School and teaching laboratories need a bench Bunsen burner for bottled gas (propane or butane). It gives one open flame for heating, flame tests and sterilising loops. Pupils light it, set the air while it burns, and move it while the tube is still hot. Bottled gas burns slowly, so the flame tends to lift off a plain tube. Stiff hoses also drag light burners over.

Each place has a gas tap that the user can regulate, with 28 to 37 mbar behind it. The hose is rubber tubing of 8 mm bore, and some schools have 7 mm. The burner stands under ordinary school tripods. It is wiped cold with a damp cloth or 70% ethanol. A technician must be able to clear a blocked gas outlet. Setting the air must never loosen anything that holds gas.

Schools buy by the class set, so cost matters: this is a low- to middle-priced product. The volume is 20,000 a year. The maker is a general metal-goods firm with machining, presswork, welding, moulding and assembly. It buys from iron and light-metal foundries, forges, platers, painters and printers.

| Need | Target or limit |
|---|---|
| Flame's mouth above bench | 140 to 175 mm |
| Footprint | at most 120 x 120 mm |
| Mass | at most 350 g |
| Heat, propane at 28 mbar | 0.6 to 1.0 kW |
| Flame at full air | stays on the mouth |
| Gas path at 150 mbar | loses at most 20 mL an hour |
| Sideways hose pull of 3 N | does not tip it |
| Tilted 30 degrees and let go | rights itself |
| 50 N sideways near the mouth, foot held | no lasting bend |
| Air from full to shut | one pinch; at most 60 degrees if it turns |
| Effort to set the air | 15 to 45 N mm if it turns; stays where set |
| Air control after 30 minutes' burning | at most 60 C |

# The design

**What the brief comes down to**

Three loads size the burner. The hose pulls 3 N sideways, a knock puts 50 N on the head, and the gas side sees 150 mbar in test. The flame sets a fourth problem: slow-burning gas must stay on the mouth.

**1. Standing up to the hose**

The hose joins low, 27.5 mm above the bench, so 3 N tips with 3 x 27.5 = 83 N mm. Three feet inside a 120 mm square leave only about 36 mm from the axis to the tipping edge. Four outriggers at the corners of a 108 mm square leave 54 mm. A disc would match that lever but needs more metal, so I take four outriggers on a 78 mm square pyramid.

The burner weighs 290 g, of which about 250 g is base. Allowing 10 mm for off-centre weight, it resists with 2.84 N x 44 mm = 125 N mm. The same base in aluminium would bring the burner to about 143 g. That gives 1.4 N x 54 mm = 76 N mm at best, and it would tip. The base is therefore zinc.

**2. One casting from hose to jet**

Sand-cast iron has the weight but cannot form hose ribs 0.5 mm high, so it would need a separate hose tail and one more gas joint. Die-cast zinc forms the tail, the boss and the finger loop in one piece. Solid, the base alone would pass 500 g. It is hollow, with 3 mm walls in the pyramid and skirt.

- The tail is 30 mm long with three ribs of 8.8 mm. That is 1.1 times the bore of 8 mm hose and 1.26 times that of 7 mm.
- The die parts at the tail's axis. A notch under the tail, 26 mm wide at the back and 33 mm at its mouth, lets the lower die reach its underside and leaves room for fingers.
- The tail is cored 4.8 mm wide and 16 mm deep. A 3 mm drilling runs on from there, dipping 3 degrees, so that its axis reaches the well 1 mm below the jet's stem.

**3. Moving it hot**

A loop with a six-sided window, 18 mm across flats, stands in line with one outrigger, 49.5 mm from the burner's axis. It keeps fingers off the tube. The price is a moment of up to 2.84 x 49.5 = 141 N mm: finger and thumb must grip the loop, or the burner swings over. With the steel tube called for below it is 3.11 x 49.5 = 154 N mm, which a thumb pressing 10 mm outboard of the lifting finger balances with 15 N. I judge that within a pupil's pinch, but it must be tried before release with pupils' hands, on a cold sample with its hose on.

**4. Metering the gas**

The bench tap already sets the flame, so a needle valve would only add cost and a second place to leak. A fixed orifice of 0.5 mm does the job. At 28 mbar propane leaves at √(2 x 2800 / 1.87) = 55 m/s. With a discharge coefficient of 0.8 that is 8.6 mL/s, or 0.8 kW at 50 MJ/kg. Held to H9, the orifice may reach 0.525 mm, which gives 0.89 kW.

The jet is a brass nipple screwed M5 x 0.5 into the socket's floor on a fibre washer. The tube has its own M12.5 x 0.75 thread and stands on the same floor, 0.7 mm clear of the jet's corners. Turning the air control or the tube therefore puts no load on the gas seal.

**5. Drawing in air**

The tube has a 9.5 mm bore and four ports of 3.6 x 15.5 mm. The orifice lies level with their lower ends, so the jet draws air along their whole length. About 98 mm remain above them for mixing.

The tube is aluminium 6061-T6, which is light and keeps the weight low. A knock of 50 N bends it hardest at the ports: 50 x 103.4 = 5,170 N mm on a section modulus of about 74 mm3, or 70 MPa. The thread's root sees 67 MPa. The alloy yields near 275.

**6. An air control that stays where it is set**

With four ports 90 degrees apart, a turn of 45 degrees either way brings a land squarely over each port. A plain loose ring would slip round, and a curl tight enough to grip would drag harder when pinched.

The collar is an open curl of 0.76 mm spring steel with 0.2 mm of play. One tongue in its seam, 2 mm wide and 10.5 mm long, does the gripping. The tip bears 3.7 mm above the ports, so it cannot drop into one. It is sprung 0.4 mm, and I estimate 8.4 N. With as much at the far wall, 2 x 8.4 x 6.25 x 0.3 = 32 N mm to start.

When shut, the lands lap the ports by 1.2 mm a side. The tongue fills most of the fourth slot. The three full slots still give 159 mm2, which is 2.2 times the tube's bore.

**7. Holding a slow flame**

With about 70% of its air, the mixture flows at some 150 mL/s. In a plain 9.5 mm tube that is 2.1 m/s, while propane burns at 0.4 m/s at best, so the flame lifts. Gauze in the mouth would hold it, but gauze clogs and burns out.

I use a second, slow flame round the first. A sleeve with an 8 mm throat stands inside a shell. Six 1.5 mm holes below the throat bleed about an eighth of the mixture into the ring gap. There it slows to 19,000 mm3/s / 82 mm2 = 0.23 m/s and keeps the main flame lit at its root.

Both pieces are brass. Tube and sleeve press into 12 mm seats with 0.012 to 0.048 mm of interference, against a ledge between them. Aluminium expands more than brass, so the tube's joint tightens as it warms.

**Making 20,000 a year**

- **Base:** hot-chamber die casting, with slides for the loop's window and the tail's mouth. It needs 1 degree of draft outside, 3 in the main hollow, and a boss cored from below. Feet are levelled, the boss is bored and threaded, and the rest is powder coated.
- **Jet:** turned from hexagon bar, and each one gauged by air flow.
- **Tube:** drawn tube, turned at both ends. The ports are milled through two walls at a time, then it is anodised.
- **Collar:** pierced in a progressive die, curled on a multi-slide, zinc plated and baked. Slots and slit are wider than the strip is thick.
- **Shell and sleeve:** turned from bar, with press diameters gauged on each piece.
- **Label:** 0.5 mm PET, die cut, in a sunk panel that protects its edge.
- **Bought:** fibre washer DIN 7603 A 5 x 7.5, and jointing compound.

**Assembly**

1. Blow out the base. Screw in the jet with washer and compound to 0.8 N m.
2. Cap the orifice and leak-test every base at 150 mbar.
3. Press the sleeve into the shell.
4. Slide the collar onto the tube, tongue's tip upward, then press on the head, which keeps the collar on.
5. Screw the tube in hand tight. Check that the collar turns and holds.
6. Stick on the label and test the flame.

To clear the jet, the technician unscrews the cold tube. The jet's hexagon stands 3.5 mm above the boss for a spanner. A jet that has been out needs a new washer, fresh compound and another leak test at 150 mbar.

**Check against the brief**

| Target | Verdict |
|---|---|
| Mouth height | Met: 159 mm |
| Footprint | Met: 108 x 108 mm |
| Mass | Met: 290 g, or 317 g with a steel tube |
| Heat | Met by calculation: 0.80 to 0.89 kW |
| Flame stays on | To be tested |
| Leakage | To be tested on every base |
| Hose pull | Met: 83 against 125 N mm |
| Tilt | Met: centre of mass below 35 mm, so at least atan(44/35) = 51 degrees; with a steel tube below 40 mm, so at least 47 degrees |
| 50 N at head | Met: 70 MPa |
| Air travel | Met: 45 degrees |
| Air effort | To be tested: about 32 N mm to start, 26 sliding |
| Control's temperature | Missed by estimate: about 70 C if the head reaches 200 C |
| School tripods | Not shown: their height and leg spacing must be checked against the 159 mm mouth and the base's 148 mm diagonal |
| Wiping with water or 70% ethanol | Not shown: powder coat, label and glue must be tried with both |
| Cost | Not costed |

**Weak spots**

- The aluminium tube carries heat down to the collar, and there is no heat break. Before release the tube must change to stainless steel, which conducts about a tenth as much heat but adds some 27 g and costs more. The head will then run hotter, and brass outgrows steel, so measure head and collar with that tube first, and work out the head's press fit again from the result. The model still has the aluminium tube and the press fit worked out for it.
- The collar's grip depends on friction and on the tongue's set, which needs plug gauges.
- The gas passage is drilled through a 6.4 mm rib that freezes late and may be porous. The leak test will show how many bases fail; if too many do, the coring round that rib must change.
- At the tightest fit the sleeve's foot reaches an estimated 285 MPa, close to the brass's yield. Before release this fit must be worked out at the head's measured heat, and the press diameters changed if the foot would yield or work loose.

design.py (build123d, millimetres) builds the pieces and their assembly, and ends with product, the parts list, where each made piece names the folder of its shop programs. Its other words: bodies: what moves as one, the first standing still; joins: how the copies of a body hold; joints: a tree, each at 0 in the pose drawn; holds_by: the pair that keeps a setting, or hand, or load; flexible: thin and springy; stops: copies that meet at the end of a range; order: each copy with the way it comes from, and how far; show: about six seconds of the product at work; comes_out: pulls right out; yearly: how many are made in a year; spec: the ratings, loads, sizes and flows of such a product; turn: leaves its place by turning; tolerances: datums, sizes and fits that matter, by piece.

FILE: design.py
"""LPG Bunsen burner with a flame stabilizer and an anti-tip base."""
from math import atan2, cos, degrees, radians, sqrt, tan

from build123d import *

HEIGHT, FOOTPRINT = 159, 108
UP = (Align.CENTER, Align.CENTER, Align.MIN)
DOWN = (Align.CENTER, Align.CENTER, Align.MAX)

# Base: a hollow die-cast pyramid on four outriggers
DRAFT, EDGE_R, ROOT_R = 1, 1.2, 0.8
LEAN = tan(radians(DRAFT))
FOOT_W, FOOT_H, FOOT_BLEND = 11, 7, 5
SKIRT, EAVES = 78, 81  # the slopes reach the feet's level at EAVES
DECK, DECK_Z, HIP_R = 28, 21, 3
SLOPE = degrees(atan2(DECK_Z - FOOT_H, (EAVES - DECK) / 2))
NOTCH_X, NOTCH_BACK, NOTCH_MOUTH, NOTCH_R = -15, 26, 33, 2
BOSS_D, BOSS_Z = 18.5, 39.5
WALL, CORE_DRAFT = 3, 3  # hollow underside
POCKET_D, POCKET_W, POCKET_X, POCKET_Z = 15.5, 12.5, -12.2, 29  # boss and inlet block are cored from below
POST_D, POST_Z, KEEL_W, KEEL_Z = 8.5, 21, 6.4, 23  # what stays in that pocket, round the well and the gas passage

# Finger loop, on the diagonal of the rear right foot
LOOP_AT, LOOP_W, LOOP_T, LOOP_Z, LOOP_BEVEL = 49.5, 31, 6, 38.5, 9.5
WINDOW_SIDE, WINDOW_Z, WINDOW_R = 10.5, 23.5, 2
LOOP = Plane(origin=Vector(1, 1, 0).normalized() * LOOP_AT, x_dir=(1, 1, 0), z_dir=(1, -1, 0))
WINDOW = LOOP.shift_origin(LOOP.origin + Vector(0, 0, WINDOW_Z))

LABEL_W, LABEL_H, LABEL_R, LABEL_T, LABEL_GAP, LABEL_DOWN = 29, 14, 2, 0.5, 0.3, 14
PANEL_BEVEL = 35  # lets the panel leave the die
PANEL = Plane(Pos(0, -DECK / 2, DECK_Z) * Rot(SLOPE, 0, 0) * Pos(0, -LABEL_DOWN, -LABEL_T))

# Inlet: 8 mm hose tail. Its crests are 1.1 to 1.3 x the bore of 8 and 7 mm gas hose; soft 6 mm tubing stretches over its tip.
INLET_Z, INLET_BLOCK = 27.5, 13.5
BARB_TIP, BARB_D, TIP_BREAK = -44.5, 8.3, 0.5
RIBS, RIB_PITCH, RIB_D, RIB_ROOT, RIB_LAND = 3, 4, 8.8, 7.8, 0.4
MOUTH_D, MOUTH_L = 4.8, 16  # cored
PASSAGE_D, PASSAGE_DIP = 3, 3  # drilled on from there, sloping down to pass under the jet's thread
DIE_RIB_W, DIE_NOSE_W = 18, 10  # the lower die rises this wide under the barb; its nose leaves a shallow flute
INLET = Plane(origin=(BARB_TIP, 0, INLET_Z), x_dir=(0, 1, 0), z_dir=(1, 0, 0))
PASSAGE = INLET.offset(MOUTH_L).rotated((0, PASSAGE_DIP, 0))
PASSAGE_L = -PASSAGE.origin.X

# Socket in the boss: the tube screws in and stands on its floor, clear of the jet
TUBE_D, TUBE_PITCH, SEAT_DEPTH = 12.5, 0.75, 7  # M12.5x0.75, cut on the tube's own outside
RELIEF_D, RELIEF_L = 12.7, 1.3
SEAT_Z = BOSS_Z - SEAT_DEPTH

# Jet: a nipple of hexagon bar, screwed into the socket's floor on a fibre washer, with jointing compound on its thread
SEAL_BORE, SEAL_D, SEAL_T = 5.2, 7.4, 1  # DIN 7603 A 5 x 7.5, pressed at about 35 MPa
STEM_D, JET_PITCH, STEM_L, NECK_D, NECK_L = 5, 0.5, 6.5, 4.3, 1.3  # M5x0.5
JET_Z = SEAT_Z + SEAL_T
TAP_Z = JET_Z - STEM_L - 4 * JET_PITCH
WELL_D, WELL_Z = STEM_D - JET_PITCH, TAP_Z - 2 * JET_PITCH
HEX_AF, JET_L, NOSE_D, NOSE_ANGLE = 7, 12, 3, 45  # the hexagon stands clear above the boss for a spanner
JET_BORE, ORIFICE_D, ORIFICE_L = 2.5, 0.5, 1  # 0.8 kW of propane at 28 mbar
DRILL_ANGLE = 140
POINT = tan(radians(90 - DRILL_ANGLE / 2)) / 2  # length of a drill's point, for each mm of its diameter

# Stabilizer head: tube and sleeve are pressed into the shell from either end, each up to a ledge
HEAD_D, HEAD_L, HEAD_NECK_D, HEAD_NECK_L, HEAD_STEP = 17, 26, 14.5, 8.5, 0.4
CUP_D, SLEEVE_BORE = 15.8, 11
CUP_DEPTH, FIT_D, FIT_L, LEDGE_L, PRESS = 11, 12, 7.5, 1.5, 0.03
ENTRY_D, ENTRY_L = 12.7, 0.6  # the neck's mouth clears the tube's shoulder
THROAT_D, THROAT_DOWN, THROAT_L = 8, 6, 1.5  # holds back 4 to 5 Pa, which drives an eighth of the mixture through the bleed holes
BLEEDS, BLEED_D, BLEED_DOWN = 6, 1.5, 9.5
HEAD_Z = HEIGHT - HEAD_L
SLEEVE_L = HEAD_L - FIT_L - LEDGE_L
BREAK, LEAD, LEAD_L = 0.15, 0.2, 0.6  # broken edges; lead-in of the press fits

# Mixing tube; the rear ports follow from the two in front
TUBE_BORE = 9.5
TUBE_L = HEAD_Z + FIT_L - SEAT_Z
TUBE_THREAD, THREAD_LEAD = SEAT_DEPTH + TUBE_PITCH, 0.5
PORTS, PORT_W, PORT_L, PORT_Z, PORT_TURN = 4, 3.6, 15.5, 53, 45
SHUT = 180 / PORTS

# Air collar: an open curl that runs free on the tube. Its seam is the fourth slot, and a spring tongue in the seam holds the setting.
COLLAR_L, COLLAR_T, COLLAR_PLAY, CORNER = 26, 0.76, 0.2, 3
COLLAR_R = (TUBE_D + COLLAR_PLAY) / 2
SEAM = 33  # degrees, as wide as a slot, so that all four lands stay whole
TONGUE_W, TONGUE_KNEE, TONGUE_TIP, SLIT_W, SLIT_L = 2, 21, 25, 1.2, 11.5  # its tip bears on the tube above the ports, so it can't drop into one
TONGUE_PRESS = 0.5  # the tongue is drawn free, with its tip this far inside the tube's skin
KNEE_SLANT, KNEE_R = 45, 4  # the slanted knee turns the tip to face the tube, so that its middle bears and no corner scrapes
TONGUE_DIP = COLLAR_R - sqrt((TUBE_D / 2 - TONGUE_PRESS) ** 2 - (TONGUE_W / 2) ** 2)
TONGUE_LEAN = degrees(atan2(TONGUE_DIP, (TONGUE_TIP - TONGUE_KNEE) * cos(radians(KNEE_SLANT))))
NEUTRAL_R = COLLAR_R + COLLAR_T / 2
TONGUE_AT = degrees(SLIT_W / NEUTRAL_R) - SEAM / 2  # from the seam's middle; here the curl ends and the strip runs on flat
WRAP = 360 - SEAM / 2 + TONGUE_AT


def outline(inset=0):
    """The base seen from above: square, outriggers and the notch under the inlet."""
    back, mouth = NOTCH_BACK / 2 + inset, NOTCH_MOUTH / 2 + inset
    with BuildSketch() as plan:
        Rectangle(SKIRT - 2 * inset, SKIRT - 2 * inset)
        for angle in (45, -45):
            SlotCenterToCenter((FOOTPRINT - FOOT_W) * sqrt(2), FOOT_W - 2 * inset, rotation=angle)
        fillet([v for v in plan.vertices() if max(abs(v.X), abs(v.Y)) < SKIRT / 2 + 0.01], FOOT_BLEND + inset)
        Polygon((NOTCH_X + inset, -back), (NOTCH_X + inset, back), (-SKIRT / 2, mouth), (-SKIRT / 2, -mouth), align=None, mode=Mode.SUBTRACT)
        fillet([v for v in plan.vertices() if v.X < 0 and abs(v.Y) < mouth + 0.01], NOTCH_R)
    return plan.sketch


def roof(sink=0):
    """The pyramid with its flat deck, on a slab as high as the feet."""
    level = FOOT_H - sink
    with BuildPart() as solid:
        with BuildSketch(Plane.XY.offset(level)):
            Rectangle(EAVES, EAVES)
        extrude(amount=DECK_Z - FOOT_H, taper=90 - SLOPE)
        with Locations((0, 0, level)):
            Box(2 * FOOTPRINT, 2 * FOOTPRINT, 2 * FOOT_H, align=DOWN)
        fillet([e for e in solid.edges() if e.center().Z > level + 0.1], HIP_R)
        fillet([e for e in solid.edges().filter_by_position(Axis.Z, level - 0.1, level + 0.1) if e.center().length < EAVES], HIP_R)
    return solid.part


def trimmed(top, plan, draft, radius):
    """What lies of a body inside the drafted walls of a plan, rounded where the walls meet its top."""
    with BuildPart() as solid:
        walls = extrude(plan, amount=BOSS_Z + 1, taper=draft).shell()
        add(top, mode=Mode.INTERSECT)
        faces = [f for f in solid.faces() if f.center().Z > 0.1]
        sides = [f for f in faces if walls.distance_to(f.position_at(0.5, 0.5)) < 0.001]
        above = {e for f in faces if f not in sides for e in f.edges()}
        fillet([e for f in sides for e in f.edges() if e in above], radius)
    return solid.part


def boss():
    """The upright boss with the round-topped inlet block at its side."""
    foot, half = DECK_Z - WALL, INLET_BLOCK / 2
    spread = half + (INLET_Z - foot) * LEAN
    with BuildPart() as solid:
        with BuildSketch(Plane.XY.offset(foot)):
            Circle(BOSS_D / 2)
        extrude(amount=BOSS_Z - foot, taper=DRAFT)
        fillet(solid.edges().sort_by(Axis.Z)[-1], EDGE_R)
        with BuildSketch(Plane.YZ):
            with BuildLine():
                Polyline((-half, INLET_Z), (-spread, foot), (spread, foot), (half, INLET_Z))
                TangentArc((half, INLET_Z), (-half, INLET_Z), tangent=(half - spread, INLET_Z - foot))
            make_face()
        extrude(amount=NOTCH_X - EDGE_R)
        fillet([e for e in solid.edges(Select.NEW) if e.center().Z > DECK_Z], ROOT_R / 2)
    return solid.part


def loop():
    """The finger loop, before its window is cut."""
    with BuildPart() as solid:
        with BuildSketch(LOOP) as face:
            Trapezoid(LOOP_W, LOOP_Z, 90 - DRAFT, align=(Align.CENTER, Align.MIN))
            chamfer(face.vertices().group_by(Axis.Y)[-1], LOOP_BEVEL)
        extrude(amount=LOOP_T, both=True)
        with BuildSketch(LOOP.rotated((0, 0, 90))):
            Trapezoid(LOOP_T, LOOP_Z + 1, 90 - DRAFT, align=(Align.CENTER, Align.MIN))
        extrude(amount=LOOP_W, both=True, mode=Mode.INTERSECT)
        fillet([e for e in solid.edges() if e.center().Z > FOOT_H], EDGE_R)
        split(bisect_by=Plane.XY.offset(FOOT_H - 1))
    return solid.part


def hollow():
    """The room under the base."""
    sink = WALL / cos(radians(SLOPE))
    with BuildPart() as solid:
        add(trimmed(roof(sink), outline(WALL), CORE_DRAFT, ROOT_R))
        with BuildSketch() as pocket:
            Circle(POCKET_D / 2)
            Rectangle(-POCKET_X, POCKET_W, align=(Align.MAX, Align.CENTER))
            fillet(pocket.vertices().group_by(Axis.X)[0], NOTCH_R)
        extrude(amount=POCKET_Z, taper=2 * DRAFT)
        with BuildSketch(Plane.XY.offset(POST_Z)):
            Circle(POST_D / 2)
        extrude(amount=POCKET_Z - POST_Z, taper=-2 * DRAFT, mode=Mode.SUBTRACT)
        with BuildSketch(Plane.XY.offset(KEEL_Z)):
            Rectangle(-POCKET_X, KEEL_W, align=(Align.MAX, Align.CENTER))
        extrude(amount=POCKET_Z - KEEL_Z, taper=-2 * DRAFT, mode=Mode.SUBTRACT)
        fillet(solid.faces().sort_by(Axis.Z)[-1].edges(), ROOT_R / 2)
    return solid.part


def die_rib():
    """What the lower die takes up in the notch: a broad rib with a bevelled nose, as high as the barb's axis."""
    wall, nose, flank = NOTCH_X + INLET_Z * LEAN, DIE_NOSE_W / 2, DIE_RIB_W / 2
    with BuildPart() as solid:
        with BuildSketch(Plane.XY.offset(INLET_Z)):
            Polygon((-FOOTPRINT, -flank), (wall + nose - flank, -flank), (wall, -nose), (wall, nose), (wall + nose - flank, flank), (-FOOTPRINT, flank), align=None)
        extrude(amount=-INLET_Z, taper=-CORE_DRAFT)
        split(bisect_by=Plane((wall, 0, INLET_Z), z_dir=(1, 0, LEAN)), keep=Keep.BOTTOM)
    return solid.part


def mouth():
    """The cored end of the inlet; its point centres the drill."""
    end = MOUTH_D - 2 * MOUTH_L * LEAN
    with BuildPart() as solid:
        with BuildSketch(Plane(INLET.origin)):
            Polygon((0, 0), (MOUTH_L + end / 2, 0), (MOUTH_L, end / 2), (0, MOUTH_D / 2), align=None)
        revolve(axis=Axis(INLET.origin, INLET.z_dir))
    return solid.part


def make_casting():
    """The base as it leaves the die, but for the holes in its boss."""
    with BuildPart() as top:
        add(roof())
        add(boss())
        fillet(top.edges(Select.NEW), ROOT_R)
    ribs = [(k * RIB_PITCH + x, d / 2) for k in range(1, RIBS + 1) for x, d in ((-RIB_LAND, RIB_D), (0, RIB_D), (RIB_LAND, RIB_ROOT))]
    reach = NOTCH_X + WALL - BARB_TIP
    with BuildPart() as base:
        add(trimmed(top.part, outline(), DRAFT, EDGE_R))
        # finger loop and its six-sided window
        add(loop())
        fillet(base.edges(Select.NEW), EDGE_R)
        with BuildSketch(WINDOW) as window:
            RegularPolygon(WINDOW_SIDE, 6)
            fillet(window.vertices(), WINDOW_R)
        extrude(amount=LOOP_T / 2, both=True, mode=Mode.SUBTRACT)
        fillet([e for e in base.edges(Select.LAST) if abs(WINDOW.to_local_coords(e.center()).Z) > 1], ROOT_R)
        # hose tail and its mouth
        add(die_rib(), mode=Mode.SUBTRACT)
        with BuildSketch(Plane(INLET.origin)):
            Polygon((0, 0), (reach, 0), (reach, BARB_D / 2), ((RIBS + 1) * RIB_PITCH, BARB_D / 2), *ribs[::-1],
                    (TIP_BREAK, RIB_ROOT / 2), (0, RIB_ROOT / 2 - TIP_BREAK), align=None)
        revolve(axis=Axis(INLET.origin, INLET.z_dir))
        add(mouth(), mode=Mode.SUBTRACT)
        # label panel and underside
        with BuildSketch(PANEL):
            RectangleRounded(LABEL_W + 2 * LABEL_GAP, LABEL_H + 2 * LABEL_GAP, LABEL_R + LABEL_GAP)
        extrude(amount=2 * LABEL_T, taper=-PANEL_BEVEL, mode=Mode.SUBTRACT)
        add(hollow(), mode=Mode.SUBTRACT)
    return base.part


def make_base():
    relief = SEAT_Z + RELIEF_L
    with BuildPart() as base:
        add(make_casting())
        # blind well, the jet's thread, and the tube's socket with its relief
        with BuildSketch(Plane.XZ):
            Polygon((0, WELL_Z - POINT * WELL_D), (WELL_D / 2, WELL_Z), (WELL_D / 2, TAP_Z), (STEM_D / 2, TAP_Z), (STEM_D / 2, SEAT_Z), (RELIEF_D / 2, SEAT_Z),
                    (RELIEF_D / 2, relief), (TUBE_D / 2, relief), (TUBE_D / 2, BOSS_Z), (0, BOSS_Z), align=None)
        revolve(axis=Axis.Z, mode=Mode.SUBTRACT)
        with BuildSketch(PASSAGE):
            Circle(PASSAGE_D / 2)
        extrude(amount=PASSAGE_L, mode=Mode.SUBTRACT)
    return base.part


def make_jet():
    """Origin: the shoulder that bears on the washer."""
    stem, neck, nose = STEM_D / 2, NECK_D / 2, NOSE_D / 2
    with BuildPart() as jet:
        with BuildSketch():
            RegularPolygon(HEX_AF / 2, 6, major_radius=False)
        extrude(amount=JET_L)
        Cone(nose + JET_L * tan(radians(NOSE_ANGLE)), nose, JET_L, align=UP, mode=Mode.INTERSECT)
        with BuildSketch(Plane.XZ):
            Polygon((0, -STEM_L), (neck, -STEM_L), (stem, stem - neck - STEM_L), (stem, -NECK_L), (neck, -NECK_L), (neck, 0), (0, 0), align=None)
        revolve(axis=Axis.Z)
        with BuildSketch(Plane.XZ):
            cone = JET_L - ORIFICE_L - POINT * (JET_BORE - ORIFICE_D)
            Polygon((0, -STEM_L), (JET_BORE / 2, -STEM_L), (JET_BORE / 2, cone), (ORIFICE_D / 2, JET_L - ORIFICE_L), (ORIFICE_D / 2, JET_L), (0, JET_L), align=None)
        revolve(axis=Axis.Z, mode=Mode.SUBTRACT)
    return jet.part


def make_seal():
    with BuildPart() as washer:
        Cylinder(SEAL_D / 2, SEAL_T, align=UP)
        Hole(SEAL_BORE / 2)
    return washer.part


def ports(height, places):
    """Slots at those of the four places about the axis, with their middles at that height."""
    with BuildPart() as slots:
        for k in places:
            with BuildSketch(Plane.YZ.rotated((0, 0, k * 360 / PORTS)).offset(TUBE_D / 4)):
                with Locations((0, height)):
                    SlotOverall(PORT_L, PORT_W, rotation=90)
            extrude(amount=TUBE_D / 2)
    return slots.part


def make_tube():
    outer, bore, seat, shoulder = TUBE_D / 2, TUBE_BORE / 2, (FIT_D + PRESS) / 2, TUBE_L - FIT_L
    with BuildPart() as tube:
        with BuildSketch(Plane.XZ):
            Polygon((bore, 0), (outer - THREAD_LEAD, 0), (outer, THREAD_LEAD), (outer, shoulder), (seat, shoulder), (seat, TUBE_L - LEAD_L), (seat - LEAD, TUBE_L),
                    (bore, TUBE_L), align=None)
        revolve(axis=Axis.Z)
        add(ports(PORT_Z - SEAT_Z, range(PORTS)), mode=Mode.SUBTRACT)
    return tube.part


def tongue():
    """The collar's spring tongue: x across it, y up the collar, and z = 0 its inner face."""
    knee = Plane.YZ.rotated((0, 0, -KNEE_SLANT))
    with BuildPart() as leaf:
        with BuildSketch(Pos(TONGUE_W / 2, TONGUE_KNEE) * knee.location):
            with BuildLine():
                FilletPolyline((-COLLAR_L, 0), (0, 0), (COLLAR_L, -COLLAR_L * tan(radians(TONGUE_LEAN))), radius=KNEE_R)
                offset(amount=COLLAR_T, side=Side.LEFT)
            make_face()
        extrude(amount=COLLAR_L, both=True)
        Box(TONGUE_W, TONGUE_TIP, COLLAR_R, align=(Align.MIN, Align.MIN, Align.CENTER), mode=Mode.INTERSECT)
    return leaf.part


def make_collar():
    """The seam lies on +x."""
    flat, end = Plane.YZ.rotated((0, 0, TONGUE_AT)).offset(COLLAR_R), Plane.YZ.rotated((0, 0, SEAM / 2)).offset(COLLAR_R)
    with BuildPart() as collar:
        with BuildSketch(Plane.XZ.rotated((0, 0, SEAM / 2))):
            with Locations((COLLAR_R, 0)):
                Rectangle(COLLAR_T, COLLAR_L, align=Align.MIN)
        revolve(axis=Axis.Z, revolution_arc=WRAP)
        add(ports(PORT_Z - BOSS_Z, range(1, PORTS)), mode=Mode.SUBTRACT)
        # the free end's corners are cut back
        with BuildSketch(end):
            with Locations((0, 0), (0, COLLAR_L)):
                RegularPolygon(CORNER, 4)
        extrude(amount=2 * COLLAR_T, both=True, mode=Mode.SUBTRACT)
        # slit, and the tongue beside it
        with BuildSketch(flat):
            with Locations((-SLIT_W / 2, COLLAR_L)):
                SlotOverall(2 * SLIT_L, SLIT_W, rotation=90)
        extrude(amount=2 * COLLAR_T, both=True, mode=Mode.SUBTRACT)
        add(flat * tongue())
    return collar.part


def make_shell():
    with BuildPart() as shell:
        Cylinder(HEAD_NECK_D / 2, HEAD_NECK_L, align=UP)
        with Locations((0, 0, HEAD_NECK_L)):
            Cylinder(HEAD_D / 2, HEAD_L - HEAD_NECK_L, align=UP)
        root, rim = shell.edges().filter_by(GeomType.CIRCLE).group_by(Axis.Z)[1].sort_by(SortBy.RADIUS)
        chamfer(rim, HEAD_STEP)
        fillet(root, HEAD_STEP)
        # the tube's seat, the ledge, the sleeve's seat and the cup
        fit, ledge, floor = FIT_D / 2, TUBE_BORE / 2, HEAD_L - CUP_DEPTH
        with BuildSketch(Plane.XZ):
            Polygon((0, 0), (ENTRY_D / 2, 0), (fit, ENTRY_L), (fit, FIT_L), (ledge, FIT_L), (ledge, FIT_L + LEDGE_L), (fit, FIT_L + LEDGE_L),
                    (fit, floor), (CUP_D / 2, floor), (CUP_D / 2, HEAD_L), (0, HEAD_L), align=None)
        revolve(axis=Axis.Z, mode=Mode.SUBTRACT)
        ends = shell.edges().filter_by(GeomType.CIRCLE).group_by(Axis.Z)
        chamfer([ends[0].sort_by(SortBy.RADIUS)[-1], *ends[-1]], BREAK)
    return shell.part


def make_sleeve():
    outer, foot, throat, outlet, top = (FIT_D + PRESS) / 2, TUBE_BORE / 2, THROAT_D / 2, SLEEVE_BORE / 2, SLEEVE_L - THROAT_DOWN
    with BuildPart() as sleeve:
        with BuildSketch(Plane.XZ):
            Polygon((foot, 0), (outer - LEAD, 0), (outer, LEAD_L), (outer, SLEEVE_L), (outlet, SLEEVE_L), (outlet, top + outlet - throat),
                    (throat, top), (throat, top - THROAT_L), (foot, top - THROAT_L), align=None)
        revolve(axis=Axis.Z)
        # these holes, below the throat, feed the ring of flame that holds the main flame down
        with Locations((0, 0, SLEEVE_L - BLEED_DOWN)), PolarLocations(foot, BLEEDS):
            Cylinder(BLEED_D / 2, 3, rotation=(0, 90, 0), mode=Mode.SUBTRACT)
    return sleeve.part


def make_label():
    with BuildPart() as label:
        with BuildSketch():
            RectangleRounded(LABEL_W, LABEL_H, LABEL_R)
        extrude(amount=LABEL_T)
    return label.part


if __name__ == "__main__":
    assembly = Compound(children=[
        Location() * make_base(),  # Base-1
        Location((0, 0, JET_Z)) * make_jet(),  # Gas jet-1
        Location((0, 0, SEAT_Z)) * make_seal(),  # Jet seal-1
        Location((0, 0, SEAT_Z), (0, 0, PORT_TURN)) * make_tube(),  # Mixing tube-1
        Location((0, 0, BOSS_Z), (0, 0, PORT_TURN + 360 / PORTS)) * make_collar(),  # Air collar-1
        Location((0, 0, HEAD_Z)) * make_shell(),  # Stabilizer shell-1
        Location((0, 0, HEIGHT - SLEEVE_L)) * make_sleeve(),  # Stabilizer sleeve-1
        Location(PANEL) * make_label(),  # Label-1
    ])

Z, UNSCREW, RIDE = [0, 0, 1], 360 * SEAT_DEPTH / TUBE_PITCH, HEAD_Z - BOSS_Z - COLLAR_L
IN_SLOT = (COLLAR_R + COLLAR_T) / sqrt(2)
# The collar's tongue presses on the tube, and draws the collar's far side onto it.
COLLAR_ACT = {"grip": "Air collar-1", "at": [COLLAR_R + COLLAR_T, 0, PORT_Z], "hold": "Base-1",
              "by": [["Air collar-1", "Mixing tube-1"]], "source": "worked"}
product = {
    "name": "LPG Bunsen burner with stabilizer base",
    "yearly": 20000,
    "pieces": {
        "Base": {"folder": "base", "material": "zinc", "finish": "#023a8f paint",
                 "threads": [{"male": False, "d": TUBE_D, "pitch": TUBE_PITCH, "from": [0, 0, BOSS_Z], "to": [0, 0, SEAT_Z + RELIEF_L]},
                             {"male": False, "d": STEM_D, "pitch": JET_PITCH, "from": [0, 0, SEAT_Z], "to": [0, 0, TAP_Z]}]},
        "Gas jet": {"folder": "jet", "material": "brass C360", "finish": "brass",
                    "threads": [{"male": True, "d": STEM_D, "pitch": JET_PITCH, "from": [0, 0, -STEM_L], "to": [0, 0, -NECK_L]}]},
        "Jet seal": {"bought": "sealing washer DIN 7603 A 5 x 7.5", "material": "vulcanised fibre", "finish": "#8a3020 plastic"},
        "Mixing tube": {"folder": "tube", "material": "aluminium 6061-T6", "finish": "aluminium",
                        "threads": [{"male": True, "d": TUBE_D, "pitch": TUBE_PITCH, "from": [0, 0, 0], "to": [0, 0, TUBE_THREAD]}]},
        "Air collar": {"folder": "collar", "material": "spring steel", "finish": "zinc steel", "flexible": True},
        "Stabilizer shell": {"folder": "shell", "material": "brass C360", "finish": "brass"},
        "Stabilizer sleeve": {"folder": "sleeve", "material": "brass C360", "finish": "brass"},
        "Label": {"folder": "label", "material": "PET", "finish": "#0f40a0 plastic"},
    },
    "bodies": {"base": ["Base-1", "Gas jet-1", "Jet seal-1", "Label-1"],
               "barrel": ["Mixing tube-1", "Stabilizer shell-1", "Stabilizer sleeve-1"],
               "collar": ["Air collar-1"]},
    "joins": [["Stabilizer shell-1", "Mixing tube-1", "press"], ["Stabilizer sleeve-1", "Stabilizer shell-1", "press"], ["Label-1", "Base-1", "glue"]],
    # both press fits stay tight at their limits; each jet is washed after tumbling, and its orifice gauged by air flow
    "tolerances": {
        "Stabilizer shell": {"features": [{"at": [FIT_D / 2, 0, z], "size": "JS7"} for z in (FIT_L / 2, HEAD_L - (SLEEVE_L + CUP_DEPTH) / 2)]},
        "Stabilizer sleeve": {"features": [{"at": [(FIT_D + PRESS) / 2, 0, (SLEEVE_L - CUP_DEPTH) / 2], "size": "js7"}]},
        "Mixing tube": {"features": [{"at": [(FIT_D + PRESS) / 2, 0, TUBE_L - FIT_L / 2], "size": "js7"}]},
        "Gas jet": {"features": [{"at": [0, 0, JET_L - ORIFICE_L / 2], "d": ORIFICE_D, "size": "H9"}]},
    },
    "joints": [
        {"name": "barrel", "type": "screw", "on": "base", "moves": "barrel", "at": [0, 0, SEAT_Z], "axis": Z, "pitch": TUBE_PITCH, "range": [0, UNSCREW], "comes_out": True},
        # the collar has no end stops and turns on past these limits
        {"name": "air", "type": "turn-slide", "on": "barrel", "moves": "collar", "at": [0, 0, PORT_Z], "axis": Z,
         "range": {"slide": [0, RIDE], "turn": [-180, 180]}, "holds_by": ["Air collar-1", "Mixing tube-1"]},
    ],
    "stops": [{"joint": "barrel", "at": 0, "between": ["Mixing tube-1", "Base-1"]},
              {"joint": "air.slide", "at": 0, "between": ["Air collar-1", "Base-1"]},
              {"joint": "air.slide", "at": RIDE, "between": ["Air collar-1", "Stabilizer shell-1"]}],
    # before the barrel goes on, the orifice is capped and the gas side is tested for leaks at 150 mbar
    "order": [
        {"put": ["Base-1"]},
        {"group": "jet", "steps": [{"put": ["Gas jet-1"]}, {"put": ["Jet seal-1"], "from": [0, 0, -1], "travel": 10}]},
        {"put": ["@jet"], "from": Z, "travel": 20},
        {"group": "head", "steps": [{"put": ["Stabilizer shell-1"]}, {"put": ["Stabilizer sleeve-1"], "from": Z, "travel": 25}]},
        {"group": "barrel", "steps": [{"put": ["Mixing tube-1"]}, {"put": ["Air collar-1"], "from": Z, "travel": 110}, {"put": ["@head"], "from": Z, "travel": 15}]},
        {"put": ["@barrel"], "from": Z, "travel": 20},
        {"put": ["Label-1"], "from": list(PANEL.z_dir), "travel": 10},
    ],
    "show": [{"move": {"air.turn": SHUT}, "seconds": 1.2}, {"move": {"air.turn": SHUT / 3}, "seconds": 1}, {"move": {"air.turn": 0}, "seconds": 1},
             {"move": {"air.turn": -3 * SHUT}, "seconds": 2.8}],
    "spec": {
        "size": [FOOTPRINT, FOOTPRINT, HEIGHT], "grams": 290,
        # no sample touches the burner, so nothing is listed as wetted; the watts are the flame's heat
        "mates": [["Base-1", "hose barb 8"]], "wetted": [], "meets": ["ethanol"], "watts": 800, "bar": 0.028,
        "hot": {"Stabilizer sleeve-1": 200, "Stabilizer shell-1": 200},
        "loads": [{"in": "Base-1", "bar": 0.15}, {"on": "Base-1", "newtons": 50, "way": [1, 0, 0], "at": list(INLET.origin)},
                  {"on": "Stabilizer shell-1", "newtons": 50, "way": [1, 0, 0], "at": [0, 0, HEIGHT - HEAD_NECK_L]}],
        "flows": [{"of": "propane", "bar": 0.028, "in": [BARB_TIP + 1, 0, INLET_Z], "out": [0, 0, HEIGHT - 1], "bore": ORIFICE_D},
                  {"of": "air", "bar": 0, "in": [IN_SLOT, -IN_SLOT, PORT_Z], "out": [0, 0, HEIGHT - 1], "open": {"air.turn": 0}, "shut": {"air.turn": SHUT}, "bore": 3}],
        "acts": [
            {"act": "lift", "mate": "bench", "grip": "Base-1", "at": list(LOOP.origin + Vector(0, 0, LOOP_Z - 3)), "by": ["weight"],
             "curve": [[0, 0], [1, 3], [100, 3]], "source": "worked"},
            {"act": "hose on barb", "mate": "gas hose 8 mm", "grip": "Base-1", "hold": "Base-1", "at": list(INLET.origin), "by": ["rubber hose stretched over the ribs"],
             "curve": [[0, 0], [4, 14], [8, 20], [12, 26], [20, 32]], "source": "usual 20 to 50 N"},
            {"act": "close the air", "joint": "air.turn", "from": 0, "to": SHUT, **COLLAR_ACT, "curve": [[0, 0], [1, 32], [3, 26], [SHUT, 26]]},
            {"act": "open the air", "joint": "air.turn", "from": SHUT, "to": 0, **COLLAR_ACT, "curve": [[SHUT, 0], [SHUT - 1, 32], [SHUT - 3, 26], [0, 26]]},
            {"act": "hose off barb", "mate": "gas hose 8 mm", "grip": "Base-1", "hold": "Base-1", "at": list(INLET.origin), "by": ["rubber hose stretched over the ribs"],
             "curve": [[0, 0], [1, 40], [8, 30], [16, 15], [20, 0]], "source": "estimated"},
            # cold, with the gas off
            {"act": "unscrew the tube", "joint": "barrel", "from": 0, "to": UNSCREW, "grip": "Mixing tube-1", "at": [TUBE_D / 2, 0, HEAD_Z - RIDE / 2], "hold": "Base-1",
             "by": [["Mixing tube-1", "Base-1"]], "curve": [[0, 800], [10, 20], [UNSCREW, 10]], "source": "usual, hand tight"},
        ],
    },
}
